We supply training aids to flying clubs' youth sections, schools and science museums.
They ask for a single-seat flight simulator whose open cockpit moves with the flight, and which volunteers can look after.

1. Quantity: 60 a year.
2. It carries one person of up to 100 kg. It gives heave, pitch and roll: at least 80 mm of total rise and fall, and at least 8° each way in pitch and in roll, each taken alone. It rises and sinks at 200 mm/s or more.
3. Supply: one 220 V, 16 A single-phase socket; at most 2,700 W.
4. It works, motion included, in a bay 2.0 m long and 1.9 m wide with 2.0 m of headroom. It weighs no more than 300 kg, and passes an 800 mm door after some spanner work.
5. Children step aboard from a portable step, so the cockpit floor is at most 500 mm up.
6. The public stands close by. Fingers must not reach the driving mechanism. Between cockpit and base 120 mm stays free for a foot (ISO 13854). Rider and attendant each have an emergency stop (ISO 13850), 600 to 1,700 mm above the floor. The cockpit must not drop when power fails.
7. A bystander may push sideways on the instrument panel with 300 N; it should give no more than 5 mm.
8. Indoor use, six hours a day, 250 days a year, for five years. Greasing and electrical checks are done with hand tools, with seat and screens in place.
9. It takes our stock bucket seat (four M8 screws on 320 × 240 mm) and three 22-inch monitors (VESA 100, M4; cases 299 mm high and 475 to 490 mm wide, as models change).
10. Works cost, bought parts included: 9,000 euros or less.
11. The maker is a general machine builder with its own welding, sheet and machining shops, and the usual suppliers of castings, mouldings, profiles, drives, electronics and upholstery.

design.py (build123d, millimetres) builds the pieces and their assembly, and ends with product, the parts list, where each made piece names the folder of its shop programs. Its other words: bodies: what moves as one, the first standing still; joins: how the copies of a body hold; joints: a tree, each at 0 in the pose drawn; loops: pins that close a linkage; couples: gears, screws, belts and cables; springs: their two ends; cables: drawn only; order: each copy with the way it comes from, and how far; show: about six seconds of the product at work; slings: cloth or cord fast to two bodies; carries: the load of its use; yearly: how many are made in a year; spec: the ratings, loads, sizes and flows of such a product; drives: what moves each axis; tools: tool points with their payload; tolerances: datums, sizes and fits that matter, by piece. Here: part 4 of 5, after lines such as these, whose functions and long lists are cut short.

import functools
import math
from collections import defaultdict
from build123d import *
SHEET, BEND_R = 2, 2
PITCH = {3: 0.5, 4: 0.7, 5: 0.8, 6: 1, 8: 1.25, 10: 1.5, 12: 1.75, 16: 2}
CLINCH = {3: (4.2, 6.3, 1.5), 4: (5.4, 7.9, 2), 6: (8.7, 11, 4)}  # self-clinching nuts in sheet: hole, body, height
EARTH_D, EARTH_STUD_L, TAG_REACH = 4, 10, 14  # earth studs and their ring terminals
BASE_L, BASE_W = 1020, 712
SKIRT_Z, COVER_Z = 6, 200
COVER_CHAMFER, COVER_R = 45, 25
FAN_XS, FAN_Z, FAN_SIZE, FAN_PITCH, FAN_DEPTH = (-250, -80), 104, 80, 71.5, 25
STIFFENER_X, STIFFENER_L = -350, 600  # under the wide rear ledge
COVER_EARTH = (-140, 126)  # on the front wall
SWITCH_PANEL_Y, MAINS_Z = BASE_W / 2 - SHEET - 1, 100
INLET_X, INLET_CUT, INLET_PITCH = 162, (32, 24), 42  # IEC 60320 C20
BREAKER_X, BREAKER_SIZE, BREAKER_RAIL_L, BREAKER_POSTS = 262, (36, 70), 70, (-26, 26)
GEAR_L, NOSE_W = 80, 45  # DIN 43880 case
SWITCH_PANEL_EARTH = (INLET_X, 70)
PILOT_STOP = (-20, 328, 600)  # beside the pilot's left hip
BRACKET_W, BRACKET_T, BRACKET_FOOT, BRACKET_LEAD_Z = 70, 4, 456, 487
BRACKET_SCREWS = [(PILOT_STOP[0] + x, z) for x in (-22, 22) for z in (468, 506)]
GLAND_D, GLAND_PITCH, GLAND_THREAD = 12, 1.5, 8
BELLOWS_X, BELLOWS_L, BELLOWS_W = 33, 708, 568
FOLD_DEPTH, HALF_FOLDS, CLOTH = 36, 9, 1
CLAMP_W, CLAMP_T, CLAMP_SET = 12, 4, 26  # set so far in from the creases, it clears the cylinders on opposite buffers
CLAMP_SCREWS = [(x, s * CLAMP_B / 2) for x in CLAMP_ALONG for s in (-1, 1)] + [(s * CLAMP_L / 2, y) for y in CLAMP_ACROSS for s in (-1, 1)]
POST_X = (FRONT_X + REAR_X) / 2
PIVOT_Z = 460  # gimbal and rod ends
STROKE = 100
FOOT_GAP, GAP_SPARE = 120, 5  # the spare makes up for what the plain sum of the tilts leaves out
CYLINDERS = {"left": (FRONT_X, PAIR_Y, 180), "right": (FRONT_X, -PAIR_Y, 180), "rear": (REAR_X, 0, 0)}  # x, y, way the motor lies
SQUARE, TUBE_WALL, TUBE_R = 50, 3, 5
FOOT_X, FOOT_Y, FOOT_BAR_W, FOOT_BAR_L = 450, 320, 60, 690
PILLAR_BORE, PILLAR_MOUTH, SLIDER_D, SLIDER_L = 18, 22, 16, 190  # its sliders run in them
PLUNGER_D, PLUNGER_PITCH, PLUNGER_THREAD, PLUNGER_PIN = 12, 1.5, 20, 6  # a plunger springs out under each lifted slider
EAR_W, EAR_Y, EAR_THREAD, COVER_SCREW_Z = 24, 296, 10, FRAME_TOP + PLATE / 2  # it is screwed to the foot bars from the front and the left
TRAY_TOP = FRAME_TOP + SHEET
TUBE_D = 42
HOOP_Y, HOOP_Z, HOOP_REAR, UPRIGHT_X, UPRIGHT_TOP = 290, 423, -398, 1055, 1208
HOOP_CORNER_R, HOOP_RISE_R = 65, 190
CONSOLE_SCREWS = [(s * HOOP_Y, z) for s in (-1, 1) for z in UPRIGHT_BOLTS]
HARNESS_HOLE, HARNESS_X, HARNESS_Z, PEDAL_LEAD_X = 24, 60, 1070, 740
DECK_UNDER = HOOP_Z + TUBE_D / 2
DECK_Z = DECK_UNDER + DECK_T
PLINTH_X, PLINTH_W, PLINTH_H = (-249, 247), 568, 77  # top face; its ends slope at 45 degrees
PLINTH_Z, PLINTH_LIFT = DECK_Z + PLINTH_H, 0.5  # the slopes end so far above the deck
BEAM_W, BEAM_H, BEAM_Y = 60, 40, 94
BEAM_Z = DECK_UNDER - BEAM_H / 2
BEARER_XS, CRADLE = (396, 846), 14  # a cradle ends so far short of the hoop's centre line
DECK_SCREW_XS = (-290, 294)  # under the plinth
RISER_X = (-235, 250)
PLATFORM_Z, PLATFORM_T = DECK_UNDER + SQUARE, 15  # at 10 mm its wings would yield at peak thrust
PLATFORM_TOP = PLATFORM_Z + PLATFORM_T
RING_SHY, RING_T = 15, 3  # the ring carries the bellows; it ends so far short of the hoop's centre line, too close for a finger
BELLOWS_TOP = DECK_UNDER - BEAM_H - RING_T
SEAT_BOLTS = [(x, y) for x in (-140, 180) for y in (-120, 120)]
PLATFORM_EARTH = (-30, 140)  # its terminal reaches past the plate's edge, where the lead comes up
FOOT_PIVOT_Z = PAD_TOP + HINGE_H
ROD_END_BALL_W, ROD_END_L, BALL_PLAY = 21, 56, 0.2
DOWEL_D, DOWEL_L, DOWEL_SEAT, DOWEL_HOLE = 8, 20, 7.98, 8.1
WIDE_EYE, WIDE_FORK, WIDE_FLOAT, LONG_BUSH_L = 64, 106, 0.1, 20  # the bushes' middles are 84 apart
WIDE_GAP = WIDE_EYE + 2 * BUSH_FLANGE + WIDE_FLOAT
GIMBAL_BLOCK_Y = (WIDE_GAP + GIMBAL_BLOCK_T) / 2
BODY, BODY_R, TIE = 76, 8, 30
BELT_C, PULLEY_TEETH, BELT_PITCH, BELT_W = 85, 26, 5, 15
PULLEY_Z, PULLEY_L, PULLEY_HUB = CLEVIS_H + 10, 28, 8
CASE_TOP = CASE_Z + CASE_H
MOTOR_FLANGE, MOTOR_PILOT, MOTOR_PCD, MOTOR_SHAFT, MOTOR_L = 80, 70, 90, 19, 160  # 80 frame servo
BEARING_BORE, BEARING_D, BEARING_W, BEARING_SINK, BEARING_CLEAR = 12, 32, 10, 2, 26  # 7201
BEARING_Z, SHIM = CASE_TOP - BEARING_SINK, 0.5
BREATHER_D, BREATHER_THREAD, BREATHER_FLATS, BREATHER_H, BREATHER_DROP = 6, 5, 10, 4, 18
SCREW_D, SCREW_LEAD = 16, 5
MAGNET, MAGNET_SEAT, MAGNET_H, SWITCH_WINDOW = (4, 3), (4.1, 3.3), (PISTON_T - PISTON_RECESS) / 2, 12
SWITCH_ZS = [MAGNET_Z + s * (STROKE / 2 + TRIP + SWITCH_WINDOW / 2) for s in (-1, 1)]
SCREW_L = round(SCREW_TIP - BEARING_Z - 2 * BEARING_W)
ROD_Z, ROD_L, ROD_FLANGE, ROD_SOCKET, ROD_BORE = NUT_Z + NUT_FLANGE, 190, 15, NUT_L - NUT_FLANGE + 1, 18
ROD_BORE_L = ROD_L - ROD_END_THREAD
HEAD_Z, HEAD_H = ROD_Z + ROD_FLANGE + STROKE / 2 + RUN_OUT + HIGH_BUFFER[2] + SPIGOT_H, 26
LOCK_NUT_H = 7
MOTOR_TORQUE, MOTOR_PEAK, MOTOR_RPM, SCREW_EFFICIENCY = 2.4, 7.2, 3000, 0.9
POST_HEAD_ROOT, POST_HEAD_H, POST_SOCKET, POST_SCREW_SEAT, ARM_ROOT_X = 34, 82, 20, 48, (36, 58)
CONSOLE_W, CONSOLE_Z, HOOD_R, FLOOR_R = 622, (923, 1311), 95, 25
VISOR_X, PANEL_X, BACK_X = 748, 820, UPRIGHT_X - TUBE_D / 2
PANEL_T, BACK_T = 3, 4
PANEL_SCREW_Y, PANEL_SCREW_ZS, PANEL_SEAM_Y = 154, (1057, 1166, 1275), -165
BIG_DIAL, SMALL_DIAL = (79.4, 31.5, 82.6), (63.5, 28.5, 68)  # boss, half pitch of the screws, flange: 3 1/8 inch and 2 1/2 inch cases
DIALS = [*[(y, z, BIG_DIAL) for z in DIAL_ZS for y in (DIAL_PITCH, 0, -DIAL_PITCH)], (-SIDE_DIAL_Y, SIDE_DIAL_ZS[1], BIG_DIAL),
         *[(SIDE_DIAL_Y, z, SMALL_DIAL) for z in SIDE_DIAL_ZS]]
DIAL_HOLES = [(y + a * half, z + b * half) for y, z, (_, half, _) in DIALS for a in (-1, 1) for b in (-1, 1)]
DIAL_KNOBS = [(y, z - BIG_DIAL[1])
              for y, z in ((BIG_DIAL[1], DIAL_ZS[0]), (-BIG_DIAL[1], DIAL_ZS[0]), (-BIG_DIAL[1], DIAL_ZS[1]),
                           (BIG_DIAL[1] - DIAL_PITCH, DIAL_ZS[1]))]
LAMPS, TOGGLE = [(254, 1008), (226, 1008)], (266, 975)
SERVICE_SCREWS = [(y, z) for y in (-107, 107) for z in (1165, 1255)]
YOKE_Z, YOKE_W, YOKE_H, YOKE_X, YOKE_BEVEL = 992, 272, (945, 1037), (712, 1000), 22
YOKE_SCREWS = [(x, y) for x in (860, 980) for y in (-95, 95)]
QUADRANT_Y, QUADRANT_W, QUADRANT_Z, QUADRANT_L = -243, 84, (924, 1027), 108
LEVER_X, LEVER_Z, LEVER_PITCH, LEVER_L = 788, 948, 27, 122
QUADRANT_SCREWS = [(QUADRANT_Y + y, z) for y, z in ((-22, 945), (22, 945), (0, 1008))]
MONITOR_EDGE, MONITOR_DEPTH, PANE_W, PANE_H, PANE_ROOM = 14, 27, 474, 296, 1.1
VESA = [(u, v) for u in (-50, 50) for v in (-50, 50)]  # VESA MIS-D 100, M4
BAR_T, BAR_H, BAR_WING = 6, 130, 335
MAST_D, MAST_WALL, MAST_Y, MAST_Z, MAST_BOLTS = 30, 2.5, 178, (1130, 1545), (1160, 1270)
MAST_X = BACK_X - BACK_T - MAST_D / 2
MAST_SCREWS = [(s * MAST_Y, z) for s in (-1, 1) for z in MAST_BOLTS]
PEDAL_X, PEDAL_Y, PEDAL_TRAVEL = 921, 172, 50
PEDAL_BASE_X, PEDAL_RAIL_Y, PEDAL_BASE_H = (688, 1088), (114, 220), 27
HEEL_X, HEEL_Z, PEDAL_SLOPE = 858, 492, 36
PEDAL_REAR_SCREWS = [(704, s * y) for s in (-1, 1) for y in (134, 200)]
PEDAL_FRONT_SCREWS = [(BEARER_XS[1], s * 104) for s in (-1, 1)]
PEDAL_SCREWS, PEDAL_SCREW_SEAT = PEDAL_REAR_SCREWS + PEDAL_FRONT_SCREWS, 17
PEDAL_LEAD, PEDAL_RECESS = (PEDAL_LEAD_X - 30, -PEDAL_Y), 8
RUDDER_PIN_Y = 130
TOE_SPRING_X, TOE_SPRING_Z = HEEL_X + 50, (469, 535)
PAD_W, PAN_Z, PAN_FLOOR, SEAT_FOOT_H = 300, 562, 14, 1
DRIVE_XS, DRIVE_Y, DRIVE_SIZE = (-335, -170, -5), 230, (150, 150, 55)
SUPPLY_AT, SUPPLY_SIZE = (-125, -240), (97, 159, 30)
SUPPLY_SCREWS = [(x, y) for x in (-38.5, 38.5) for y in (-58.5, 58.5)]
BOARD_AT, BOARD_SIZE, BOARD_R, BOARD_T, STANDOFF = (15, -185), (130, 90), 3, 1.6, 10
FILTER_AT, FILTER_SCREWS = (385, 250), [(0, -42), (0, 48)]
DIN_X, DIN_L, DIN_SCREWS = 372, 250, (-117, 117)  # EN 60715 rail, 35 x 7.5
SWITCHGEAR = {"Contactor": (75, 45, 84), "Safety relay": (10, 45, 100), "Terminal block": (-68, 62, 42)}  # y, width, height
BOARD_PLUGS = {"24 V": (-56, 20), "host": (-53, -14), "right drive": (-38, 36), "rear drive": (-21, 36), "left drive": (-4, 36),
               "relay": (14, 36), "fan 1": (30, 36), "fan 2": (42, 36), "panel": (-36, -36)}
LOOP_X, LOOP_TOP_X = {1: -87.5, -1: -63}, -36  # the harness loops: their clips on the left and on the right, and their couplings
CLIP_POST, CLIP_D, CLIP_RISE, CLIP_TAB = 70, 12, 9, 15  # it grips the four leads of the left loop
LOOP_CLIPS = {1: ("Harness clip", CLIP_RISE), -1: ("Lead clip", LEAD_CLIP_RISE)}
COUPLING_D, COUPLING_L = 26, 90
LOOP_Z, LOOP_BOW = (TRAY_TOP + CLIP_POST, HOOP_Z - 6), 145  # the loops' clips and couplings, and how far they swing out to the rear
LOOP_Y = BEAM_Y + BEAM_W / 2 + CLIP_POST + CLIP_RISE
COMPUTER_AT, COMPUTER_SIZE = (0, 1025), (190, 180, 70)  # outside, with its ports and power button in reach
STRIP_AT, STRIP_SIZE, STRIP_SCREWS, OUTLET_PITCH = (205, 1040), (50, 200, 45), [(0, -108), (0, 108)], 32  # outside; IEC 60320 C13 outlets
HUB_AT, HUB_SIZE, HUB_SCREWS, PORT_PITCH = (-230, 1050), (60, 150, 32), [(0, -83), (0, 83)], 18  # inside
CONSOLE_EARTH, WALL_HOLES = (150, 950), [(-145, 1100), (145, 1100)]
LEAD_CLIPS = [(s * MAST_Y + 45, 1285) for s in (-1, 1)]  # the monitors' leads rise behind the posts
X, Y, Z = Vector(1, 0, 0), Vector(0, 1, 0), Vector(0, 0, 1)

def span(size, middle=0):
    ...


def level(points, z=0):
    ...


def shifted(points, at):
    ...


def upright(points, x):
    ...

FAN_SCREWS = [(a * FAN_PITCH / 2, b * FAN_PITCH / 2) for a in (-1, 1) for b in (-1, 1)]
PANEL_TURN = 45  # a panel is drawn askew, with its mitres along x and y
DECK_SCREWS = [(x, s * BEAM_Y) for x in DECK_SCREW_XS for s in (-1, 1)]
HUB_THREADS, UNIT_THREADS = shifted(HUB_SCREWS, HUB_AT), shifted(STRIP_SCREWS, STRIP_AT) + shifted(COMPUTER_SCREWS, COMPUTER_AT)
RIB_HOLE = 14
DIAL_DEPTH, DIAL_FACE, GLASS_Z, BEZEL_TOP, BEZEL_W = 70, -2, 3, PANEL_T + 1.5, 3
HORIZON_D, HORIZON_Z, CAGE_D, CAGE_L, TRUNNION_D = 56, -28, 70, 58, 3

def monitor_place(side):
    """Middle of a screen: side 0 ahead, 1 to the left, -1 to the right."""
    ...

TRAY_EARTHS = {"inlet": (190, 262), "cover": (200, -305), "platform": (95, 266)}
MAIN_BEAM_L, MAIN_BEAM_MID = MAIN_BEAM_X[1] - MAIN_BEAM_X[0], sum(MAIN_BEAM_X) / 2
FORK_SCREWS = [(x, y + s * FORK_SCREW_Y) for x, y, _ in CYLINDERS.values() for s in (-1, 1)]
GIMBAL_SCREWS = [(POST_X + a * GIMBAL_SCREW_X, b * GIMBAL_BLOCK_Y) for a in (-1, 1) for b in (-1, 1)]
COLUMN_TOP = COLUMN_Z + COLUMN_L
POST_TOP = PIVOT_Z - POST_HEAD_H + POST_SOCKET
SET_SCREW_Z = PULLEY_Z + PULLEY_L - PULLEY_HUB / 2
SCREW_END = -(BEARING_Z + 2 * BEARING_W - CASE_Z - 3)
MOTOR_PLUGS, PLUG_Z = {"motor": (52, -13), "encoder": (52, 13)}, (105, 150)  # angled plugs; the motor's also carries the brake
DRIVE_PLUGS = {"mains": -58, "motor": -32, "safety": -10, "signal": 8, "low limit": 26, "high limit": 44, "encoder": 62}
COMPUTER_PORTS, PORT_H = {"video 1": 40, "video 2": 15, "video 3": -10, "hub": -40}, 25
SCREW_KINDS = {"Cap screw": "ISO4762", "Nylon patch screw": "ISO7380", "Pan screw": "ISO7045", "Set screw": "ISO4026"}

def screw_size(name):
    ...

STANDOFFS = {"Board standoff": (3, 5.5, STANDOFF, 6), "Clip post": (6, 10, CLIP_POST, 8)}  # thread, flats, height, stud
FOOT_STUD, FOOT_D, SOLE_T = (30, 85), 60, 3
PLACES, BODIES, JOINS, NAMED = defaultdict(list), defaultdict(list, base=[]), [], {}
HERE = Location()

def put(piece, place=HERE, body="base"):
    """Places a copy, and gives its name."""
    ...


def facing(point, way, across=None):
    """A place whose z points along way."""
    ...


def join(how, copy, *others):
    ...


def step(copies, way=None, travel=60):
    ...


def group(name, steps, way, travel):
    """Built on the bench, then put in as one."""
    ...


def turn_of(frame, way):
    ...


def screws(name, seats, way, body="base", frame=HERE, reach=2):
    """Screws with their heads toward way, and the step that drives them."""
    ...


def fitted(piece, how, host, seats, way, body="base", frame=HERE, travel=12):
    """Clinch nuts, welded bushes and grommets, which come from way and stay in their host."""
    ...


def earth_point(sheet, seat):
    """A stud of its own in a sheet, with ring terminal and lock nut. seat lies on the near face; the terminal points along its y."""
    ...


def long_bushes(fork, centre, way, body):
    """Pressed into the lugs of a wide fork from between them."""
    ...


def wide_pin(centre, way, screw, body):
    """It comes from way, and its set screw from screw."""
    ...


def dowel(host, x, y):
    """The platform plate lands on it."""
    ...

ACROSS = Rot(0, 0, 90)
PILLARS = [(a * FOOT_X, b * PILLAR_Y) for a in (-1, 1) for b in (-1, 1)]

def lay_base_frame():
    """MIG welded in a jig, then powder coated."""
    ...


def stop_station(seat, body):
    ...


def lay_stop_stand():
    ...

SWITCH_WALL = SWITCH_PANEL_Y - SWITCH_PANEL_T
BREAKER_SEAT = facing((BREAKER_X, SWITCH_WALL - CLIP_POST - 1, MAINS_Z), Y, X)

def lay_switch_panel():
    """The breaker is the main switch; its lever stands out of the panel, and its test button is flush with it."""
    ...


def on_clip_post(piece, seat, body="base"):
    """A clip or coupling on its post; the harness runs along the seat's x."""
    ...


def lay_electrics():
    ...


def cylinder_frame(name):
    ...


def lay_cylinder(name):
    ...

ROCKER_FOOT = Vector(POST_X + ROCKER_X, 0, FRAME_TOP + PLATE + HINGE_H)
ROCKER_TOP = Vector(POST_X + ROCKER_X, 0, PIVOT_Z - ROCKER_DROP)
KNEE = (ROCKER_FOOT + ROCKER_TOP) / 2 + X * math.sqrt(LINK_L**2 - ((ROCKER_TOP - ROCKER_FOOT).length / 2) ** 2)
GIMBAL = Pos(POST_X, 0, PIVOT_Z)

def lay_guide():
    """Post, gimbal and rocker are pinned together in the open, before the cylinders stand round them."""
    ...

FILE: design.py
def lay_post():
    head, centre = put("Post head", GIMBAL, "post"), GIMBAL.position
    steps = [step(head), *long_bushes(head, centre, X, "post"), step(put("Guide post", Pos(POST_X, 0, POST_TOP), "post"), -Z, 25),
             screws("Cap screw M12x35", [centre - Z * POST_SCREW_SEAT], Z, "post"),
             step(put("Gimbal cross", facing(centre, Y, X), "gimbal cross"), Z, 40), *wide_pin(centre, -X, Z, "gimbal cross")]
    for s in (-1, 1):
        bearing = put("Gimbal block", GIMBAL * Pos(0, s * GIMBAL_BLOCK_Y, 0) * Rot(180, 0, 0), "platform")
        bush = fitted("Long bush", "press", bearing, [centre + Y * (s * WIDE_GAP / 2)], -s * Y, "platform", travel=LONG_BUSH_L)
        steps += group(f"gimbal block {s + 2}", [step(bearing), bush, dowel(bearing, POST_X, s * GIMBAL_BLOCK_Y)], s * Y, 24)
    return group("post", steps, Z, 240)


def lay_cover():
    """For service four screws come out, and the cover slides up against the bellows until the four plungers spring out under its sliders."""
    cover, stiffener = put("Base cover"), put("Cover stiffener", facing((STIFFENER_X, -STIFFENER_L / 2, COVER_Z - SHEET), Y, X))
    sliders = [put("Cover slider", Pos(x, y, COVER_Z - SHEET - SLIDER_L)) for x, y in PILLARS]
    join("weld", cover, stiffener, *sliders)
    steps = [step(cover), step([stiffener, *sliders], -Z, 200)]
    for turn, a, b in ((0, 1, 1), (90, -1, 1), (180, -1, -1), (270, 1, -1)):
        corner = put("Cover corner", Pos(a * (BASE_L / 2 - COVER_R), b * (BASE_W / 2 - COVER_R), 0) * Rot(0, 0, turn))
        join("weld", corner, cover)
        steps.append(step(corner, Vector(a, b, 0).normalized(), 30))
    wall = facing((BASE_L / 2 - SHEET, 0, 0), -X, -Y)
    steps += earth_point(cover, wall * Pos(-COVER_EARTH[0], COVER_EARTH[1]))
    for x in FAN_XS:
        place = facing((x, BASE_W / 2 - SHEET, FAN_Z), -Y, X)
        steps += [step([put("Fan", place), put("Fan rotor", place)], -Y, 20),
                  screws("Nylon patch screw M4x12", [(x + u, BASE_W / 2, FAN_Z + v) for u, v in FAN_SCREWS], Y)]
    middle = Pos(BELLOWS_X, 0, 0)
    sides = [put("Bellows side", middle * Rot(0, 0, turn + PANEL_TURN)) for turn in (0, 180)]
    ends = [put("Bellows end", middle * Rot(0, 0, turn + PANEL_TURN)) for turn in (90, 270)]
    NAMED["bellows"] = sides + ends
    for side in sides:
        join("sew", side, *ends)
    frames = [put("Clamp frame", middle * Pos(0, 0, COVER_Z + CLOTH)),
              put("Clamp frame", middle * Pos(0, 0, BELLOWS_TOP - CLOTH - CLAMP_T), "platform")]
    steps += [*group("bellows", [step(sides[0]), step(frames, -Y, 60), step(ends[0], -X), step(ends[1], X), step(sides[1], -Y)], Z, 20),
              screws("Nylon patch screw M4x8", level(shifted(CLAMP_SCREWS, (BELLOWS_X, 0)), COVER_Z - SHEET), -Z)]
    return [*group("cover", steps, Z, 520),
            screws("Nylon patch screw M5x10", [(BASE_L / 2, s * EAR_Y, COVER_SCREW_Z) for s in (-1, 1)], X),
            screws("Nylon patch screw M5x10", [(s * FOOT_X, BASE_W / 2, COVER_SCREW_Z) for s in (-1, 1)], Y)]


def lay_upper_frame():
    """MIG welded in a jig and powder coated. It is hoisted onto the five dowels of forks and gimbal and screwed on from above; meanwhile
    a shop jig, hooked over the guide post, holds the cylinders upright and the upper clamp frame at its height."""
    on = lambda piece, place=HERE: put(piece, place, "platform")
    hoop = on("Hoop")
    bearers = [on("Deck bearer", Pos(x, 0, BEAM_Z) * ACROSS) for x in BEARER_XS]
    mains, noses, risers = ([on(piece, Pos(x, s * BEAM_Y, z)) for s in (-1, 1)] for piece, x, z in
                            (("Main beam", MAIN_BEAM_MID, BEAM_Z), ("Nose beam", sum(BEARER_XS) / 2, BEAM_Z),
                             ("Riser", sum(RISER_X) / 2, DECK_UNDER + SQUARE / 2)))
    plate, skirt = on("Platform plate", Pos(0, 0, PLATFORM_Z)), on("Bellows ring", Pos(BELLOWS_X, 0, BELLOWS_TOP))
    bosses = [on("Seat boss", Pos(x, y, PLATFORM_TOP)) for x, y in SEAT_BOLTS]
    join("weld", hoop, *bearers, *mains)
    join("weld", bearers[0], *mains, *noses)
    join("weld", bearers[1], *noses)
    for riser, beam in zip(risers, mains):
        join("weld", riser, beam, plate)
    join("weld", plate, *bosses)
    join("weld", skirt, bearers[0], *mains)
    plugs = [on("Upright plug", Pos(UPRIGHT_X, s * HOOP_Y, UPRIGHT_TOP)) for s in (-1, 1)]
    join("press", hoop, *plugs)
    steps = [step(hoop), step(mains, X), step(bearers, -Z), step(noses, -Z), step(skirt, -Z, 20), step(risers, Z), step(plate, Z),
             step(bosses, Z),
             fitted("Weld bush", "weld", hoop, upright(CONSOLE_SCREWS, BACK_X), -X, "platform"),
             fitted("Weld bush", "weld", bearers[1], level(PEDAL_FRONT_SCREWS, DECK_UNDER), Z, "platform")]
    for s, beam in zip((-1, 1), mains):
        clip = Vector(LOOP_TOP_X, s * (BEAM_Y + BEAM_W / 2), LOOP_Z[1] + CLIP_TAB)
        steps += [fitted("Weld bush", "weld", beam, [(x, s * BEAM_Y, DECK_UNDER) for x in DECK_SCREW_XS], Z, "platform"),
                  fitted("Weld bush", "weld", beam, [clip], s * Y, "platform")]
    steps += [step(plugs, Z, 16), step(on("Earth tag", Pos(*PLATFORM_EARTH, PLATFORM_TOP)), Z, 12),
              screws("Nylon patch screw M4x8", level([PLATFORM_EARTH], PLATFORM_TOP + 1), Z, "platform")]
    for s, xs in ((-1, (HARNESS_X, PEDAL_LEAD_X)), (1, (HARNESS_X,))):
        steps += [fitted("Harness grommet", "press", hoop, [(x, s * (HOOP_Y - TUBE_D / 2), HOOP_Z) for x in xs], -s * Y, "platform"),
                  *on_clip_post("Harness coupling", facing((LOOP_TOP_X, s * (BEAM_Y + BEAM_W / 2), LOOP_Z[1] + CLIP_TAB), s * Y, -s * X),
                                "platform")]
    return [*group("upper frame", steps, Z, 130),
            screws("Cap screw M8x25", level(FORK_SCREWS + GIMBAL_SCREWS, PLATFORM_TOP), Z, "platform"),
            screws("Nylon patch screw M4x8", level(shifted(CLAMP_SCREWS, (BELLOWS_X, 0)), BELLOWS_TOP + RING_T), Z, "platform")]


def lay_plinth():
    """With the pilot's emergency stop."""
    (x, y, top), cheek = PILOT_STOP, PLINTH_W / 2
    plinth = put("Plinth", Pos(0, 0, DECK_Z), "platform")
    steps = [step(plinth), fitted("Clinch nut M6", "press", plinth, [(u, cheek - SHEET, z) for u, z in BRACKET_SCREWS], -Y, "platform"),
             step(put("Stop bracket", HERE, "platform"), Y, 10),
             screws("Nylon patch screw M6x12", [(u, cheek + BRACKET_T, z) for u, z in BRACKET_SCREWS], Y, "platform"),
             *[step(put("Cable gland", facing(seat, way), "platform"), way, 10)
               for seat, way in (((x, cheek + BRACKET_T, BRACKET_LEAD_Z), Y), ((x, y, top - BRACKET_T), -Z))],
             *stop_station(Pos(PILOT_STOP), "platform")]
    return group("plinth", steps, Z, 100)


def lay_deck_and_seat():
    on = lambda piece, place=HERE: put(piece, place, "platform")
    cushion, pad = on("Seat cushion"), on("Seat pad")
    join("rests", pad, cushion)  # hook-and-loop tape keeps it there
    deck = on("Deck", Pos(0, 0, DECK_UNDER))
    fittings = [fitted(piece, "press", deck, level(places, DECK_UNDER), -Z, "platform")
                for piece, places in (("Clinch nut M6", PEDAL_REAR_SCREWS), ("Harness grommet", [PEDAL_LEAD]))]
    return [*group("deck", [step(deck), *fittings], Z, 120), screws("Nylon patch screw M6x12", level(DECK_SCREWS, DECK_Z), Z, "platform"),
            *lay_plinth(),
            step([cushion, on("Seat back"), on("Left slot trim"), on("Right slot trim")], Z, 30),
            screws("Cap screw M8x25", level(SEAT_BOLTS, PLINTH_Z + PAN_FLOOR), Z, "platform"), step(pad, Z, 180)]


def lay_pedals():
    deck = Pos(0, 0, DECK_Z)
    unit = [put("Pedal base", deck, "platform"), put("Pedal plate", deck, "platform"),
            put("Tension knob", deck * Pos(PEDAL_X, 0, PEDAL_BASE_H + 24), "platform"),
            put("Rudder bar", deck * Pos(PEDAL_X, 0, 3.5), "rudder bar")]
    for name, s in (("left", 1), ("right", -1)):
        unit += [put(f"{name.capitalize()} pedal slide", deck * Pos(0, s * PEDAL_Y, 0), f"{name} slide"),
                 put("Pedal", Pos(HEEL_X, s * PEDAL_Y, HEEL_Z) * Rot(0, -PEDAL_SLOPE, 0), f"{name} pedal"),
                 put("Toe spring", Pos(TOE_SPRING_X, s * PEDAL_Y, TOE_SPRING_Z[0]), f"{name} slide")]
    return [step(unit, Z, 40), *[screws(name, level(places, DECK_Z + PEDAL_SCREW_SEAT), Z, "platform")
                                for name, places in (("Cap screw M6x25", PEDAL_REAR_SCREWS), ("Cap screw M6x30", PEDAL_FRONT_SCREWS))]]


# Each gauge, in the order of DIALS: its case, what is fixed in it, and its hands, each with its joint and where it stands.
GAUGES = [("Dial", ["Dial glass"], {"turn": ("Turn symbol", 0), "slip": ("Slip ball", 0)}),
          ("Dial", ["Dial glass", "Heading symbol"], {"heading": ("Compass card", 0)}),
          ("Dial", ["Dial glass"], {"climb": ("Dial needle", 90)}),
          ("Dial", ["Dial glass"], {"airspeed": ("Dial needle", 110)}),
          ("Horizon case", ["Horizon glass", "Horizon symbol"], {"horizon bank": ("Horizon cage", 0), "horizon pitch": ("Horizon ball", 0)}),
          ("Dial", ["Dial glass"], {"altitude": ("Dial needle", -45), "thousands": ("Short hand", -5)}),
          ("Dial", ["Dial glass"], {"engine speed": ("Dial needle", 130)}),
          ("Small dial", ["Small dial glass"], {"fuel": ("Small dial needle", 35)}),
          ("Small dial", ["Small dial glass"], {"oil": ("Small dial needle", 80)})]


def lay_console():
    on = lambda piece, place=HERE: put(piece, place, "platform")
    floor, hood, shelf = on("Console floor"), on("Console hood"), on("Yoke shelf")
    back = on("Console back", facing((BACK_X - BACK_T, 0, 0), X, Y))
    inside, behind = BACK_X - BACK_T, PANEL_X + PANEL_T
    ribs = [on("Console rib", Pos(behind, s * (PANEL_SCREW_Y + RIB_HOLE), CONSOLE_Z[0] + SHEET) * Rot(0, 0, -90 if s > 0 else 0))
            for s in (-1, 1)]
    join("weld", floor, shelf, back, hood, *ribs)
    join("weld", hood, back, *ribs)
    steps = [step(floor), step(shelf, Z), step(back, Z), step(ribs, Z), step(hood, Z, 360),
             step(on("USB hub", facing((inside, *HUB_AT), -X, Y)), -X),
             screws("Nylon patch screw M4x6", upright(HUB_THREADS, inside - 2), -X, "platform")]
    steps = [*group("console", steps, -X, 60), screws("Nylon patch screw M6x12", upright(CONSOLE_SCREWS, inside), -X, "platform"),
             fitted("Harness grommet", "press", back, upright([(-HOOP_Y, HARNESS_Z), (HOOP_Y, HARNESS_Z), *WALL_HOLES], inside), -X, "platform"),
             step([on(piece, facing((BACK_X, *at), X, Y))
                   for piece, at in (("Computer", COMPUTER_AT), ("Socket strip", STRIP_AT), ("Earth tag", CONSOLE_EARTH))], X),
             screws("Nylon patch screw M4x6", upright(UNIT_THREADS, BACK_X + 2), X, "platform"),
             screws("Nylon patch screw M4x5", upright([CONSOLE_EARTH], BACK_X + 1), X, "platform"),
             step([on("Harness clip", facing(seat, X, -Z)) for seat in upright(LEAD_CLIPS, BACK_X)], X, 10),
             screws("Nylon patch screw M6x8", upright(LEAD_CLIPS, BACK_X + 1.6), X, "platform")]

    bar, posts = on("Monitor bar"), [on("Monitor post", Pos(MAST_X, s * MAST_Y, MAST_Z[0])) for s in (-1, 1)]
    plugs = [on("Post plug", Pos(MAST_X, s * MAST_Y, MAST_Z[1])) for s in (-1, 1)]
    join("weld", bar, *posts)
    for post, plug in zip(posts, plugs):
        join("press", post, plug)
    threads = [fitted("Weld bush", "weld", post, [(inside, s * MAST_Y, z) for z in MAST_BOLTS], X, "platform")
               for s, post in zip((-1, 1), posts)]
    steps += [*group("monitor mount", [step(bar), step(posts, X), *threads, step(plugs, Z, 16)], Z, 200),
              screws("Nylon patch screw M6x12", upright(MAST_SCREWS, BACK_X), X, "platform")]
    for side in (0, 1, -1):
        place = monitor_place(side)
        steps += [step([on("Monitor", place), on("Monitor screen", place)], Z, 300),
                  screws("Nylon patch screw M4x14", upright(VESA, MONITOR_DEPTH + BAR_T), X, "platform", place)]

    panel = facing((behind, 0, 0), -X, -Y)
    spot = lambda y, z: panel * Pos(-y, z, 0)
    plate = on("Instrument plate", panel)
    bench, cases = [step(plate)], []
    for (y, z, _), (case, fixed, hands) in zip(DIALS, GAUGES):
        cases.append(on(case, spot(y, z)))
        for name, (hand, turn) in hands.items():
            NAMED[name] = [cases[-1], put(hand, spot(y, z) * Rot(0, 0, turn), f"{name} hand")]
        bench.append(step([cases[-1], *[on(piece, spot(y, z)) for piece in fixed], *[NAMED[name][1] for name in hands]], X, 10))
    bench.append(screws("Pan screw M3x10", upright([p for p in DIAL_HOLES if p not in DIAL_KNOBS], PANEL_X), -X, "platform"))
    knobs = [on("Dial knob", spot(*p)) for p in DIAL_KNOBS]
    for knob, (y, z) in zip(knobs, DIAL_KNOBS):
        join("press", knob, cases[min(range(len(DIALS)), key=lambda k: math.dist(DIALS[k][:2], (y, z)))])
    lamps = [on("Lamp", spot(*p) * Pos(0, 0, -1)) for p in LAMPS]
    join("glue", plate, *lamps)
    bench += [step(knobs, -X, 16), step([*lamps, on("Motion switch", spot(*TOGGLE))], X, 26),
              step(on("Switch nut", spot(*TOGGLE) * Pos(0, 0, PANEL_T)), -X, 22)]
    quadrant = [on("Quadrant", Pos(0, QUADRANT_Y, 0))]
    for name, k in (("Throttle", 1), ("Propeller", 0), ("Mixture", -1)):
        pivot = Pos(LEVER_X, QUADRANT_Y + k * LEVER_PITCH, LEVER_Z)
        quadrant += [put("Quadrant lever", pivot, f"{name.lower()} lever"), put(f"{name} knob", pivot, f"{name.lower()} lever")]
    bench += [step(quadrant, -X, 20), screws("Nylon patch screw M4x12", upright(QUADRANT_SCREWS, behind), X, "platform")]
    return steps + [*group("instruments", bench, -X, 160),
                    screws("Nylon patch screw M4x8", [(PANEL_X, s * PANEL_SCREW_Y, z) for s in (-1, 1) for z in PANEL_SCREW_ZS], -X,
                           "platform", reach=120),
                    step([on("Yoke housing"), put("Yoke wheel", HERE, "yoke")], -X, 200),
                    screws("Nylon patch screw M5x12", level(YOKE_SCREWS, YOKE_H[0] - SHEET), -Z, "platform", reach=30),
                    step(on("Console lid", facing((BACK_X, 0, 0), X, Y)), X, 20),
                    screws("Nylon patch screw M4x6", upright(SERVICE_SCREWS, BACK_X + SHEET), X, "platform")]


ORDER = [*lay_base_frame(), *lay_stop_stand(), *lay_electrics(), *lay_switch_panel(), *lay_guide(),
         *[s for name in CYLINDERS for s in lay_cylinder(name)], *lay_cover(), *lay_upper_frame(), *lay_deck_and_seat(), *lay_pedals(),
         *lay_console()]


# ================================================================ pieces
S235, DC01, ALU = "mild steel S235", "steel DC01", "aluminium 6061-T6"
WHITE, BLACK, GREY = "#dcdcda paint", "#141414 paint", "dark grey paint"
MADE = {
    **dict.fromkeys(["Base rail", "Base cross tube", "Base spine", "Leg socket", "Front foot bar", "Rear foot bar", "Hinge pad", "Post pad",
                     "Cover pillar", "Column flange", "Guide column", "Switch panel", "Stand pad"], (S235, GREY)),
    **dict.fromkeys(["Floor leg", "Hoop", "Deck bearer", "Main beam", "Nose beam", "Riser", "Platform plate", "Seat boss", "Bellows ring",
                     "Monitor bar", "Monitor post", "Stop stand", "Stand flange", "Stand plate",
                     "Console back", "Console rib", "Weld bush", "Leg sleeve"], (S235, BLACK)),
    **dict.fromkeys(["Console hood", "Console floor", "Console lid", "Yoke shelf"], (DC01, BLACK)),
    **dict.fromkeys(["Base cover", "Cover corner", "Plinth"], (DC01, WHITE)),
    **dict.fromkeys(["Bellows side", "Bellows end"], ("fabric", "black fabric")),
    **dict.fromkeys(["Clamp frame", "Bearing block", "Gimbal block", "Rod fork"], (S235, "zinc steel")),
    **dict.fromkeys(["Clevis", "Belt case", "Thrust block", "Cylinder head"], (ALU, "black anodised aluminium")),
    **dict.fromkeys(["Post head", "Rocker link", "Rocker foot"], (ALU, "aluminium")),
    **dict.fromkeys(["Piston rod", "Guide post"], ("steel C45", "chrome")),
    **dict.fromkeys(["Fork bush", "Screw collar"], ("free-cutting steel 11SMnPb30", "blackened steel")),
    **dict.fromkeys(["Low buffer", "High buffer"], ("rubber NBR", "black rubber")),
    **dict.fromkeys(["Deck", "Cover stiffener", "Cover slider", "Stop bracket"], (S235, WHITE)),
    **dict.fromkeys(["Cross shaft", "Gimbal cross"], ("alloy steel 42CrMo4", "blackened steel")),
    **dict.fromkeys(["Hinge pin", "Wide pin"], ("case-hardening steel 16MnCr5", "blackened steel")),
    "Electrics tray": ("galvanised steel DX51D", "zinc steel"),
    "Case lid": ("aluminium 5052-H32", "black anodised aluminium"),
    "Instrument plate": ("aluminium 5052-H32", "#8c8c8c paint"),
    "Barrel": ("aluminium 6063-T6", "aluminium"),
    "Piston": ("phosphor bronze", "bronze"),
    "Controller board": ("FR4", "green plastic"),
}
PIECES = {name: {"folder": name.lower().replace(" ", "_"), "material": material, "finish": finish}
          for name, (material, finish) in MADE.items()}


def buy(name, parts, **more):
    """parts: piece -> (material, finish, grams)."""
    for piece, (material, finish, grams) in parts.items():
        PIECES[piece] = {"bought": name, "material": material, "finish": finish, "grams": grams, **more}


def threads(piece, d, starts, way, length, male=False, pitch=None):
    PIECES[piece].setdefault("threads", []).extend(
        {"male": male, "d": d, "pitch": pitch or PITCH[d], "from": list(start), "to": list(Vector(start) + way * length)}
        for start in starts)


PIECES |= {name: {"bought": "%s M%dx%d" % screw_size(name)} for name in PLACES if name.rpartition(" M")[0] in SCREW_KINDS}
PIECES |= {"Thin nut M16": {"bought": "ISO4035 M16"}, "Lock nut M10": {"bought": "ISO7040 M10"}, "Lock nut M4": {"bought": "ISO10511 M4"},
           "Thin nut M6": {"bought": "ISO4035 M6"}, "Washer M10": {"bought": "ISO7089 M10"},
           "Dowel": {"bought": f"ISO2338 {DOWEL_D}x{DOWEL_L}"}, "Cable gland": {"bought": f"GLAND M{GLAND_D}"},
           "Piston magnet": {"bought": "MAGNET %dx%d" % MAGNET}, "Earth stud": {"bought": f"STUD M{EARTH_D}x{EARTH_STUD_L}"},
           **{f"Clinch nut M{d}": {"bought": f"CLINCH M{d}"} for d in CLINCH}}
PIECES["Nylon patch screw M4x8"]["finish"] = "zinc steel"  # on the instrument plate
STEEL, PLASTIC, RED = ("steel", "bright steel"), ("ABS", "#161616 plastic"), "#b23c44 plastic"
buy("AC servo motor 750 W, 220 V, 2.4 N m, 3000 rpm, 80 flange, with 24 V brake 3.2 N m and 17-bit absolute encoder",
    {"Servo motor": ("aluminium", "black paint", 2800), "Servo rotor": (*STEEL, 900)})
buy(f"ball screw and nut 16 x 5, thread {SCREW_L} long, 13.5 kN",
    {"Ball screw": ("bearing steel", "bright steel", 340), "Ball nut": ("bearing steel", "grey steel", 220)})
buy("angular contact ball bearing 7201-2RS, sealed and greased for life, 12 x 32 x 10",
    {"Screw bearing outer": ("bearing steel", "bright steel", 25), "Screw bearing inner": ("bearing steel", "bright steel", 12)})
buy("bearing lock nut M12 x 1 with set screw, 19 across flats, 7 high", {"Screw lock nut": ("steel", "blackened steel", 11)})
buy("timing pulley HTD 5M, 26 teeth, 15 mm belt, bore 12, keyway", {"Screw pulley": ("aluminium", "aluminium", 75)})
buy("timing pulley HTD 5M, 26 teeth, 15 mm belt, bore 19, keyway", {"Motor pulley": ("aluminium", "aluminium", 62)})
buy("timing belt HTD 5M, 15 wide, endless, 300 long, 60 teeth", {"Timing belt": ("rubber", "black rubber", 16)}, flexible=True)
buy("parallel key DIN 6885 4 x 4 x 16", {"Pulley key": (*STEEL, 2)})
buy("male rod end M16, ISO 12240-4 series K, ball 16 x 21, 23 kN, shank shortened to 56",
    {"Rod end": ("steel", "zinc steel", 118), "Rod end ball": ("bearing steel", "chrome", 53)})
buy("self-lubricating flanged bronze bush 16 x 20 x 12, flange 24 x 2", {"Flanged bush": ("bronze", "bronze", 14)})
buy("self-lubricating flanged bronze bush 16 x 20 x 20, flange 24 x 2", {"Long bush": ("bronze", "bronze", 22)})
buy("grease nipple M6, DIN 71412 C", {"Grease nipple": ("steel", "zinc steel", 8)})
buy("breather plug M6, flat, with sintered bronze filter", {"Breather": ("brass", "brass", 3)})
buy("index plunger M12 x 1.5, pin 6, sprung", {"Plunger": ("steel", "blackened steel", 16), "Plunger pin": ("steel", "blackened steel", 16)})
buy("wrapped composite bush 35 x 39 x 20", {"Rod bush": ("bronze", "bronze", 35)})
buy("wrapped composite bush 40 x 44 x 40", {"Post bush": ("bronze", "bronze", 80)})
buy("rod wiper 35 x 43 x 5, metal cased", {"Rod wiper": ("rubber NBR", "blue rubber", 8)})
buy("single-turn retaining ring for a 16 mm shaft, groove 15.2 x 1.1", {"Retaining ring": ("spring steel", "blackened steel", 0.8)}, flexible=True)
buy("magnetic limit switch 24 V, normally closed, 12 mm window, with slot clip", {"Limit switch": (*PLASTIC, 10)})
buy("levelling foot M16 x 55, base 60, with non-slip rubber sole, 900 kg",
    {"Levelling foot": ("steel", "zinc steel", 180), "Foot sole": ("rubber NBR", "black rubber", 10)})
buy("ribbed tube plug for round tube 42 x 3, grey", {"Leg plug": ("LDPE", "#a09c94 plastic", 5)}, flexible=True)
buy("ribbed tube plug for round tube 42 x 3, black", {"Upright plug": ("LDPE", "black plastic", 5)}, flexible=True)
buy("ribbed tube plug for round tube 30 x 2.5, black", {"Post plug": ("LDPE", "black plastic", 3)}, flexible=True)
buy("split cable grommet for a 24 mm hole", {"Harness grommet": ("rubber EPDM", "black rubber", 2)})
buy("cable tie 4.8 x 370", {"Cable tie": ("PA6", "black plastic", 2)}, flexible=True)
buy("shim ring 26 x 32 x 0.5, chosen to the bearings' width", {"Bearing shim": ("spring steel", "bright steel", 1)})
buy("self-adhesive saddle glide for tube 42", {"Leg glide": ("rubber", "black rubber", 2)})
buy("AC servo drive 750 W, 220 V, output 5 A, peak 15 A, CANopen, with safe torque off, limit inputs, braking resistor and brake output",
    {"Servo drive": ("aluminium", "#3c4248 paint", 1300)})
buy("simulation computer 220 V 250 W, three video outputs", {"Computer": ("aluminium", "#30343a paint", 3600)})
buy("switching power supply 220 V to 24 V, 150 W, 6.5 A", {"Power supply": ("aluminium", "aluminium", 480)})
buy("mains filter 250 V 16 A", {"Mains filter": ("steel", "zinc steel", 260)})
buy("mounting rail EN 60715 35 x 7.5, 250 long", {"DIN rail": ("steel", "zinc steel", 85)})
buy("mounting rail EN 60715 35 x 7.5, 70 long", {"Breaker rail": ("steel", "zinc steel", 24)})
buy("residual-current circuit breaker 2-pole, C16, 30 mA, rail clip", {"Breaker": ("PA6 V0", "#d8d8d4 plastic", 210)})
buy("contactor 25 A with mirror contact, 24 V coil with suppressor, rail clip", {"Contactor": ("PA6 V0", "#50555a plastic", 380)})
buy("safety relay 24 V, two channels, feedback loop, 6 A contacts: one at once, four after 0.3 s, rail clip",
    {"Safety relay": ("PA6 V0", "#e0b820 plastic", 340)})
buy("terminal block 10-way, 32 A, rail clip", {"Terminal block": ("PA6 V0", "#9aa0a4 plastic", 140)})
buy("ring terminal M4", {"Earth tag": ("copper", "tin", 1)})
buy("cushioned P-clip for 12 mm, M6", {"Harness clip": ("steel", "zinc steel", 6)})
buy("cushioned P-clip for 4 mm, M6", {"Lead clip": ("steel", "zinc steel", 3)})
buy("harness coupling, keyed plug and socket with 14 crimp contacts, 250 V 16 A, earth first", {"Harness coupling": (*PLASTIC, 45)})
buy("axial fan 80 x 80 x 25, 24 V 2.4 W, 64 m3/h",
    {"Fan": ("PBT-GF30", "black plastic", 44), "Fan rotor": ("PBT-GF30", "dark grey plastic", 30)})
buy("mains inlet IEC 60320 C20, 250 V 16 A", {"Mains inlet": ("PA6 V0", "black plastic", 22)})
buy("emergency stop station 68 x 68, latching, with guard ring and two NC contact blocks",
    {"Stop station": ("PC", "dark grey plastic", 40), "Stop station lid": ("PC", "yellow plastic", 85), "Stop button": ("PA6", "red plastic", 14)})
buy("USB hub with built-in 220 V supply, 7 ports, 5 V 4 A", {"USB hub": (*PLASTIC, 280)})
buy("socket strip 250 V with 10 A fuse, five outlets IEC 60320 C13", {"Socket strip": (*PLASTIC, 380)})
buy("bucket seat with harness slots, steel frame, foam and imitation leather",
    {"Seat back": ("steel frame and foam", RED, 6800), "Seat cushion": ("steel frame and foam", RED, 6200),
     "Left slot trim": (*PLASTIC, 70), "Right slot trim": (*PLASTIC, 70)})
buy("bucket seat centre pad", {"Seat pad": ("foam", "#161616 fabric", 800)})
buy("monitor 22 inch, frameless, 220 V 25 W, VESA 100", {"Monitor": (*PLASTIC, 2300), "Monitor screen": ("glass", "#6e7880 plastic", 500)})
GAUGE, GLASS, HAND = ("ABS", "#282828 plastic"), ("PMMA", "clear"), ("ABS", "white plastic", 1)
buy("stepper flight gauge 3 1/8 inch, USB 5 V",
    {"Dial": (*GAUGE, 190), "Dial glass": (*GLASS, 7), "Compass card": (*GAUGE, 4),
     **dict.fromkeys(["Dial needle", "Short hand", "Turn symbol", "Slip ball", "Heading symbol"], HAND)})
buy("stepper artificial horizon 3 1/8 inch, two axes, USB 5 V",
    {"Horizon case": (*GAUGE, 150), "Horizon glass": (*GLASS, 7), "Horizon cage": (*GAUGE, 70), "Horizon ball": ("ABS", "#3c96d2 plastic", 30),
     "Horizon symbol": HAND})
buy("stepper engine gauge 2 1/2 inch, USB 5 V", {"Small dial": (*GAUGE, 120), "Small dial glass": (*GLASS, 5), "Small dial needle": HAND})
buy("gauge setting knob 12 mm", {"Dial knob": (*PLASTIC, 2)})
buy("indicator lamp 5 mm, red, 24 V with resistor", {"Lamp": ("PC", "red plastic", 1)})
buy("miniature toggle switch 6 mm", {"Motion switch": ("steel", "chrome", 5), "Switch nut": ("steel", "chrome", 0.4)})
buy("flight yoke, USB 5 V, 144 mm travel, self-centring, with Hall sensors",
    {"Yoke housing": (*PLASTIC, 2300), "Yoke wheel": (*PLASTIC, 900)})
buy("three-lever throttle quadrant, USB 5 V, with friction and potentiometers",
    {"Quadrant": (*PLASTIC, 520), "Quadrant lever": (*PLASTIC, 20), "Throttle knob": (*PLASTIC, 10),
     "Propeller knob": ("ABS", "#1468d2 plastic", 10), "Mixture knob": ("ABS", "#a02830 plastic", 10)})
buy("rudder pedals with toe brakes, USB 5 V, self-centring, with potentiometers",
    {"Pedal base": (*PLASTIC, 1700), "Pedal plate": ("ABS", "#c8c8c8 plastic", 50), "Tension knob": ("ABS", "#d0d0d0 plastic", 70),
     "Rudder bar": (*STEEL, 220),
     "Left pedal slide": (*PLASTIC, 160), "Right pedal slide": (*PLASTIC, 160), "Pedal": (*PLASTIC, 230),
     "Toe spring": ("spring steel", "bright steel", 8)})
threads("Piston rod", 16, [(0, 0, ROD_L)], -Z, ROD_L - ROD_BORE_L)
threads("Ball screw", 12, [(0, 0, SCREW_END)], Z, 9, male=True, pitch=1)
threads("Screw lock nut", 12, [(0, 0, 0)], Z, LOCK_NUT_H, pitch=1)
threads("Motor pulley", 4, [(MOTOR_SHAFT / 2 + 2.8, 0, SET_SCREW_Z - PULLEY_Z)], X, 4.2)
threads("Rod end", 16, [(0, 0, -ROD_END_L)], Z, 30, male=True)
threads("Levelling foot", 16, [(0, 0, FOOT_STUD[0])], Z, FOOT_STUD[1] - FOOT_STUD[0], male=True)
threads("Power supply", 3, level(SUPPLY_SCREWS), Z, 5)
for post, (size, flats, high, stud) in STANDOFFS.items():
    buy(f"hexagon spacer M{size} x {high}, male and female", {post: ("brass", "brass", round(0.006 * flats**2 * high))})
    threads(post, size, [(0, 0, 0)], -Z, stud, male=True)
    threads(post, size, [(0, 0, high)], -Z, 7)
threads("Fan", 4, level(FAN_SCREWS), Z, FAN_DEPTH)
threads("Grease nipple", 6, [(0, 0, 0)], -Z, 5.5, male=True)
threads("Breather", BREATHER_D, [(0, 0, 0)], -Z, BREATHER_THREAD, male=True)
threads("Plunger", PLUNGER_D, [(0, 0, 0)], -Z, PLUNGER_THREAD, male=True, pitch=PLUNGER_PITCH)
threads("Motion switch", 6, [(0, 0, 0)], Z, 9, male=True, pitch=0.75)
threads("Switch nut", 6, [(0, 0, 0)], Z, 1.6, pitch=0.75)
threads("Monitor", 4, upright(VESA, MONITOR_DEPTH), -X, 10)
threads("Yoke housing", 5, level(YOKE_SCREWS, YOKE_H[0]), Z, 12)
threads("Quadrant", 4, [(PANEL_X, y - QUADRANT_Y, z) for y, z in QUADRANT_SCREWS], -X, 10)
for dial, (_, half, _) in (("Dial", BIG_DIAL), ("Horizon case", BIG_DIAL), ("Small dial", SMALL_DIAL)):
    threads(dial, 3, [(a * half, b * half, 0) for a in (-1, 1) for b in (-1, 1)], -Z, 8)


# ================================================================ motion
def joint(name, kind, on, moves, at, axis, limits=None, **more):
    return {"name": name, "type": kind, "on": on, "moves": moves, "at": list(at), "axis": list(axis),
            **({"range": limits} if limits else {}), **more}


PIVOT = GIMBAL.position
# Heave, roll and pitch take their ranges from the cylinders: at most 50, 16 degrees and 12 degrees each way; pose() has the envelope.
JOINTS = [joint("heave", "slide", "base", "post", (POST_X, 0, COLUMN_TOP - 20), Z),
          joint("roll", "hinge", "post", "gimbal cross", PIVOT, X),
          joint("pitch", "hinge", "gimbal cross", "platform", PIVOT, Y),
          joint("rocker foot", "hinge", "base", "lower link", ROCKER_FOOT, Y),
          joint("rocker knee", "hinge", "lower link", "upper link", KNEE, Y)]
LOOPS = [{"between": ["upper link", "post"], "at": list(ROCKER_TOP), "axis": list(Y)}]
COUPLES, DRIVES, SPRINGS = [], [], []
THRUST_PER_NM = math.tau * SCREW_EFFICIENCY / (SCREW_LEAD / 1000)
for name, (x, y, _) in CYLINDERS.items():
    c, foot, frame = NAMED[name], (x, y, FOOT_PIVOT_Z), cylinder_frame(name)
    JOINTS += [joint(f"{name} swing", "hinge", "base", f"{name} cross", foot, Y),
               joint(f"{name} lean", "hinge", f"{name} cross", f"{name} barrel", foot, X),
               joint(f"{name} cylinder", "slide", f"{name} barrel", f"{name} rod", (x, y, FOOT_PIVOT_Z + HEAD_Z), Z, list(span(STROKE))),
               joint(f"{name} screw", "hinge", f"{name} barrel", f"{name} screw", (x, y, FOOT_PIVOT_Z + BEARING_Z + BEARING_W), Z),
               joint(f"{name} motor", "hinge", f"{name} barrel", f"{name} rotor", (frame * Pos(BELT_C, 0, CASE_TOP)).position, Z)]
    LOOPS.append({"between": [f"{name} rod", "platform"], "type": "ball", "at": [x, y, PIVOT_Z], "axis": list(X)})
    COUPLES += [{"follows": f"{name} screw", "drive": f"{name} cylinder", "ratio": -360 / SCREW_LEAD, "between": [c["screw"], c["nut"]],
                 "unit": True},
                {"follows": f"{name} motor", "drive": f"{name} screw", "between": [c["motor pulley"], c["screw pulley"]],
                 "belt": c["belt"]}]
    DRIVES.append({"joint": f"{name} cylinder", "by": [c["motor"], c["rotor"]], "rated": round(MOTOR_TORQUE * THRUST_PER_NM, -2),
                   "peak": round(MOTOR_PEAK * THRUST_PER_NM, -2),
                   "speed": MOTOR_RPM / 60 * SCREW_LEAD, "brake": True})
# Springs inside the yoke and the pedals bring them back to the middle when they are let go
JOINTS.append(joint("yoke", "turn-slide", "platform", "yoke", (YOKE_X[0], 0, YOKE_Z), X, {"slide": [-90, 54], "turn": [-30, 30]},
                    holds_by="hand"))
for k, name in enumerate(("throttle", "propeller", "mixture")):
    JOINTS.append(joint(name, "hinge", "platform", f"{name} lever", (LEVER_X, QUADRANT_Y + (1 - k) * LEVER_PITCH, LEVER_Z), -Y, [0, 80],
                        holds_by=[f"Quadrant lever-{k + 1}", "Quadrant-1"]))
for (y, z, _), (_, _, hands) in zip(DIALS, GAUGES):  # a geared stepper inside each gauge turns and holds each hand
    for name in hands:
        if name == "horizon pitch":
            JOINTS.append(joint(name, "hinge", "horizon bank hand", f"{name} hand", (PANEL_X + PANEL_T - HORIZON_Z, y, z), Y,
                                holds_by=[NAMED["horizon bank"][1], NAMED[name][1]]))
        else:
            JOINTS.append(joint(name, "hinge", "platform", f"{name} hand", (PANEL_X + PANEL_T, y, z), X, holds_by=NAMED[name]))
RUDDER_SWING = round(math.degrees(math.atan(PEDAL_TRAVEL / RUDDER_PIN_Y)))
JOINTS.append(joint("rudder", "hinge", "platform", "rudder bar", (PEDAL_X, 0, DECK_Z + 6), Z, [-RUDDER_SWING, RUDDER_SWING],
                    holds_by="hand"))

for name, s in (("left", 1), ("right", -1)):
    JOINTS += [joint(f"{name} rudder slide", "slide", "platform", f"{name} slide", (PEDAL_X, s * PEDAL_Y, DECK_Z + PEDAL_BASE_H), X),
               joint(f"{name} toe brake", "hinge", f"{name} slide", f"{name} pedal", (HEEL_X, s * PEDAL_Y, HEEL_Z), Y, [0, 20])]
    SPRINGS.append({"copy": f"Toe spring-{len(SPRINGS) + 1}", "from": [f"{name} slide", [TOE_SPRING_X, s * PEDAL_Y, TOE_SPRING_Z[0]]],
                    "to": [f"{name} pedal", [TOE_SPRING_X, s * PEDAL_Y, TOE_SPRING_Z[1]]]})
    LOOPS.append({"between": ["rudder bar", f"{name} slide"], "type": "slot", "at": [PEDAL_X, s * RUDDER_PIN_Y, DECK_Z + 6],
                  "axis": list(Z), "along": list(Y)})


def pose(heave=0, pitch=0, roll=0):
    """Strokes of the three cylinders; pitch is nose up, roll is right side down. As the controller does, it raises the platform
    wherever a tilt would leave less than FOOT_GAP between the hoop and the cover's ledge."""
    rise, lean = math.sin(math.radians(pitch)), math.sin(math.radians(roll))
    dip = abs(rise) * (BASE_L / 2 - COVER_CHAMFER - POST_X) + abs(lean) * HOOP_Y
    heave = max(heave, dip + FOOT_GAP + GAP_SPARE - (HOOP_Z - TUBE_D / 2 - COVER_Z))
    return {f"{name} cylinder": round(heave + (x - POST_X) * rise + y * lean, 1) for name, (x, y, _) in CYLINDERS.items()}


SHOW = [{"move": {**pose(heave=-45), "throttle": 60, "rudder": 12, "engine speed": 140, "oil": 40}, "seconds": 0.8},
        {"move": {**pose(heave=5, pitch=10), "throttle": 0, "rudder": 0, "yoke.slide": -80, "airspeed": 150, "climb": 70, "altitude": 200,
                  "thousands": 20, "horizon pitch": -20}, "seconds": 1.3},
        {"move": {**pose(heave=15, roll=10), "yoke.slide": -20, "yoke.turn": 28, "rudder": 18, "propeller": 30, "horizon pitch": 0,
                  "horizon bank": -25, "turn": 20, "slip": -10, "heading": -60}, "seconds": 1.1},
        {"move": {**pose(heave=15, roll=-10), "yoke.turn": -28, "rudder": -18, "mixture": 25, "horizon bank": 25, "turn": -20, "slip": 10,
                  "heading": 40}, "seconds": 1.3},
        {"move": {**pose(heave=48), "yoke.turn": 0, "rudder": 0, "yoke.slide": 20, "horizon bank": 0, "turn": 0, "slip": 0}, "seconds": 0.7},
        {"move": {**pose(pitch=-10), "yoke.slide": 50, "throttle": 70, "climb": -60, "altitude": 0, "thousands": 0, "horizon pitch": 20,
                  "fuel": -30}, "seconds": 1.0},
        {"move": {**pose(), "yoke.slide": 0, "throttle": 0, "propeller": 0, "mixture": 0, "horizon pitch": 0, "climb": 0,
                  "left toe brake": 18, "right toe brake": 18}, "seconds": 0.9}]


# ================================================================ wiring
# A terminal is (body, point, the way that the cable leaves it).
# Lanes are the straight runs between two terminals: "z130 x-60" goes to z = 130, then to x = -60.
def terminal(x, y, z, way, body="base"):
    return body, Vector(x, y, z), way


def on_rail(name, row, k):
    y, width, high = SWITCHGEAR[name]
    return terminal(DIN_X + 31 * row, y + (k - (width // 11 - 1) / 2) * 11, TRAY_TOP + min(high, 50), Z)


def on_board(plug):
    return terminal(*shifted([BOARD_PLUGS[plug]], BOARD_AT)[0], TRAY_TOP + STANDOFF + BOARD_T, Z)


def on_drive(name, plug):
    return terminal(DRIVE_XS[("right", "rear", "left").index(name)] + DRIVE_PLUGS[plug], DRIVE_Y - DRIVE_SIZE[1] / 2 - 3, TRAY_TOP + 33, -Y)


def on_cylinder(name, point, way):
    frame = cylinder_frame(name)
    return f"{name} barrel", (frame * Pos(point)).position, turn_of(frame, way)


def on_filter(end):
    return terminal(FILTER_AT[0], FILTER_AT[1] + 3 + 24 * end, TRAY_TOP + 32, Z)


def on_supply(k):
    return terminal(SUPPLY_AT[0] + 9.5 * k, SUPPLY_AT[1] + SUPPLY_SIZE[1] / 2 - 8, TRAY_TOP + 19, Z)


def on_breaker(end):
    return terminal(BREAKER_X + end * GEAR_L / 2, BREAKER_SEAT.position.Y + 18, MAINS_Z, end * X)


def on_inlet(across, up):
    return terminal(INLET_X + across, SWITCH_PANEL_Y - 28, MAINS_Z + up, -Y)


def on_computer(side, rise):
    return terminal(BACK_X + PORT_H, COMPUTER_AT[0] + side * (COMPUTER_SIZE[0] / 2 - 1), COMPUTER_AT[1] + rise, side * Y, "platform")


def on_outlet(k):
    return terminal(BACK_X + STRIP_SIZE[2] - 2, STRIP_AT[0], STRIP_AT[1] + OUTLET_PITCH * (k - 2), X, "platform")


def on_strip(z):
    return terminal(BACK_X + PORT_H, STRIP_AT[0] - STRIP_SIZE[0] / 2, z, -Y, "platform")


def on_port(k):
    return terminal(BACK_X - BACK_T - HUB_SIZE[2] + 2, HUB_AT[0], HUB_AT[1] + PORT_PITCH * (k - 3), -X, "platform")


def on_hub(z):
    return terminal(BACK_X - BACK_T - 20, HUB_AT[0] + HUB_SIZE[0] / 2, z, Y, "platform")


def in_wall(k, up, way):
    """In one of the grommets of the console's back wall, coming from way."""
    return terminal(BACK_X - BACK_T / 2, WALL_HOLES[k][0], WALL_HOLES[k][1] + up, way, "platform")


def in_clip(side, k):
    """One of three leads in a clip behind a monitor post, coming from below."""
    (y, z), (out, across) = LEAD_CLIPS[side], ((-3, 0), (1.8, 2.7), (1.8, -2.7))[k]
    return terminal(BACK_X + CLIP_RISE + out, y - CLIP_TAB + across, z, -Z, "platform")


def on_dial(k, side):
    return terminal(PANEL_X + PANEL_T + DIAL_DEPTH, DIALS[k][0] + 20 * side, DIALS[k][1], X, "platform")


def on_monitor(side, across):
    return "platform", (monitor_place(side) * Pos(20.5, across, -100.5)).position, -Z


def on_toggle(k):
    return terminal(PANEL_X + PANEL_T + 10, TOGGLE[0], TOGGLE[1] + 4.5 * k, X, "platform")


def rounded_run(corners, radii, first, rest):
    """Points and directions along straight runs with round corners. What lies before the first corner belongs to the body first."""
    ways = [(b - a).normalized() for a, b in zip(corners, corners[1:])]
    through = [(first, corners[0], ways[0])]
    for k, (corner, a, b, radius) in enumerate(zip(corners[1:], ways, ways[1:], radii)):
        back = radius * math.tan(math.radians(a.get_angle(b)) / 2)
        through += [(rest if k else first, corner - a * back, a), (rest, corner + b * back, b)]
    return through + [(rest, corners[-1], ways[-1])]


def run(d, start, lanes, end):
    corners = [start[1]]
    for lane in lanes.split():
        corners.append(Vector(*[float(lane[1:]) if axis == lane[0] else v for axis, v in zip("xyz", corners[-1])]))
    last = end[1] + end[2] * (corners[-1] - end[1]).dot(end[2])
    corners += [last, end[1]] if (last - corners[-1]).length > 0.01 else [end[1]]
    return rounded_run(corners, [BEND_DIAMETERS * d] * len(corners), start[0], end[0])


def up_the_hoop(d, corners, side, out, up):
    """From the last of the corners into the hoop's rail, round its bend and out into the console; out and up place the cable in the bundle."""
    y, z = side * (HOOP_Y + out), HOOP_Z + up
    x, radii = UPRIGHT_X - up, [BEND_DIAMETERS * d] * len(corners) + [HOOP_RISE_R, BEND_DIAMETERS * d]
    corners = [*corners, Vector(corners[-1].X, y, z), Vector(x, y, z), Vector(x, y, HARNESS_Z - up), Vector(BACK_X - 10, y, HARNESS_Z - up)]
    return rounded_run(corners, radii, "platform", "platform")


def loop(d, colour, start, lanes, side, out, up):
    """A lead over the tray to the lower clip, and in a slack half circle inside the bellows to the coupling. Gives the coupling's far end."""
    y, z, top = side * (LOOP_Y + out), LOOP_Z[1] + up, span(COUPLING_L, LOOP_TOP_X)
    low = LOOP_Z[0] + LOOP_CLIPS[side][1] - up
    cable(d, colour, [*run(d, start, lanes, terminal(LOOP_X[side] - 6, y, low, X)),
                      terminal(top[0] - LOOP_BOW - up, y, (low + z) / 2, Z),
                      terminal(top[0], y, z, X, "platform")])
    return terminal(top[1], y, z, X, "platform")


def harness(d, colour, start, lanes, place, *legs):
    """From the base through a loop, and from its coupling through the hoop to the console."""
    _, out, up = place
    _, plug, _ = loop(d, colour, start, lanes, *place)
    rise = up_the_hoop(d, [plug, plug + X * 12, Vector(HARNESS_X - out, plug.Y, HOOP_Z + up)], *place)
    cable(d, colour, onward(d, rise, legs))


def on_earth(name):
    return terminal(*shifted([(0, TAG_REACH)], TRAY_EARTHS[name])[0], TRAY_TOP + 1, Z)


def onward(d, through, legs):
    """legs: lanes and a terminal, in turn; all but the last terminal are passed through."""
    for lanes, end in zip(legs[::2], legs[1::2]):
        through = through[:-1] + run(d, through[-1], lanes, end)
    return through


def cable(d, colour, through):
    CABLES.append({"d": d, "finish": f"{colour} rubber",
                   "through": [[body, [round(v, 2) for v in point], [round(v, 4) for v in way]] for body, point, way in through]})


def wire(d, colour, start, *legs):
    cable(d, colour, onward(d, [start], legs))


CABLES, BEND_DIAMETERS = [], 3.4

# mains: inlet, breaker, filter and terminal block; from there to the contactor, the 24 V supply and the console's socket strip
wire(8, "black", on_inlet(0, 0), "", on_breaker(-1))
wire(8, "black", on_breaker(1), "x330 y220 x385 z155", on_filter(1))
wire(8, "black", on_filter(-1), "z145 x330 y-46", on_rail("Terminal block", 1, 4))
wire(7, "black", on_rail("Terminal block", 1, 2), "z145", on_rail("Contactor", 1, 2))
wire(6, "black", on_rail("Terminal block", -1, 0), "z120 x65 y-168.5", on_supply(3))
harness(7, "black", on_rail("Terminal block", -1, 4), "z125 x390 y-105 z75 x80 y203", (1, 0, -2.5), "x990", in_wall(1, -4, -X), "",
        on_strip(WALL_HOLES[1][1] - 4))

# earth: from the inlet to switch panel and tray, from the tray to cover and platform, and from the socket strip to the console
wire(4, "green", on_inlet(11, 8), "y276 x145 z75", on_earth("inlet"))
wire(3, "green", on_inlet(-11, -7), "y310 x125 z70", terminal(SWITCH_PANEL_EARTH[0] - TAG_REACH, SWITCH_WALL - 1, SWITCH_PANEL_EARTH[1], -Y))
wire(3, "green", terminal(BASE_L / 2 - SHEET - 1, COVER_EARTH[0], COVER_EARTH[1] + TAG_REACH, -X), "x485 z65 y-270 z90 x200", on_earth("cover"))
wire(3, "green", loop(3, "green", on_earth("platform"), "z134.7 x-55", 1, 3.9, 1.3), "x22 y235 z470 x-30",
     terminal(PLATFORM_EARTH[0], PLATFORM_EARTH[1] + TAG_REACH, PLATFORM_TOP, -Z, "platform"))
wire(3, "green", on_strip(CONSOLE_EARTH[1] + TAG_REACH), "",
     terminal(BACK_X + 1, CONSOLE_EARTH[0], CONSOLE_EARTH[1] + TAG_REACH, X, "platform"))

# each cylinder: mains, safety and signal to its drive; power with brake, encoder and the two limit switches from the cylinder to its drive
LANES = {"right": ("z160 x-393", "z155 y60 x-345", "z90 x-327 z125 y115",
                   "z90 x-15 y-50", "z140 x-55 y105 x-273", "y-235 z115 x-309 y125", "y-240 z120 x-291 y125"),
         "rear": ("z160 x-228", "z125 x305 z65 y120 x-145 z125 x-180", "z90 y-30 x-75 y110",
                  "z100 y95 z155 x-202", "z130 x-30 z175 y120 x-108", "y55 z115 y125 x-144", "y115 x-126"),
         "left": ("z160 x40 z90", "z125 x305 y115 x-15", "z90 y-35 x50 y115",
                  "z80 y105 z145 x-37", "z90 y120", "y120 x21", "y120 z115 x39")}
for k, (name, (mains, safety, signal, power, encoder, *limits)) in enumerate(LANES.items()):
    wire(7, "black", on_rail("Contactor", -1, k + 1), mains, on_drive(name, "mains"))
    wire(5, "yellow", on_rail("Safety relay", -1, k + 1), safety, on_drive(name, "safety"))
    wire(5, "grey", on_board(f"{name} drive"), signal, on_drive(name, "signal"))
    for plug, size, colour, lanes in (("motor", 8, "orange", power), ("encoder", 6, "black", encoder)):
        x, y = MOTOR_PLUGS[plug]
        wire(size, colour, on_cylinder(name, (BELT_C + x, y, CASE_TOP + PLUG_Z[0]), -Z), lanes, on_drive(name, plug))
    for plug, z, lanes in zip(("low limit", "high limit"), SWITCH_ZS, limits):
        wire(3, "grey", on_cylinder(name, (0, BODY / 2, z), Y), lanes, on_drive(name, plug))

# 24 V and fans; the fans' leads and the cover's earth lead lie loose, with slack for the service lift
wire(5, "red", on_supply(-2), "z95 y-205 x-41", on_board("24 V"))
for k, (x, lanes) in enumerate(zip(FAN_XS, ("y310 z70 x-60 z120 y-149", "y310 z70 x57 z120"))):
    wire(3, "grey", terminal(x + 24, BASE_W / 2 - SHEET - FAN_DEPTH, FAN_Z + 36, -Y), lanes, on_board(f"fan {k + 1}"))

# stop circuit, motion switch and lamps
wire(5, "grey", on_board("relay"), "z90 y-105 x341 z125", on_rail("Safety relay", -1, 0))
wire(5, "yellow", on_rail("Safety relay", 1, 3), "z135 y65 x440 y20 x403", on_rail("Contactor", 1, 0))
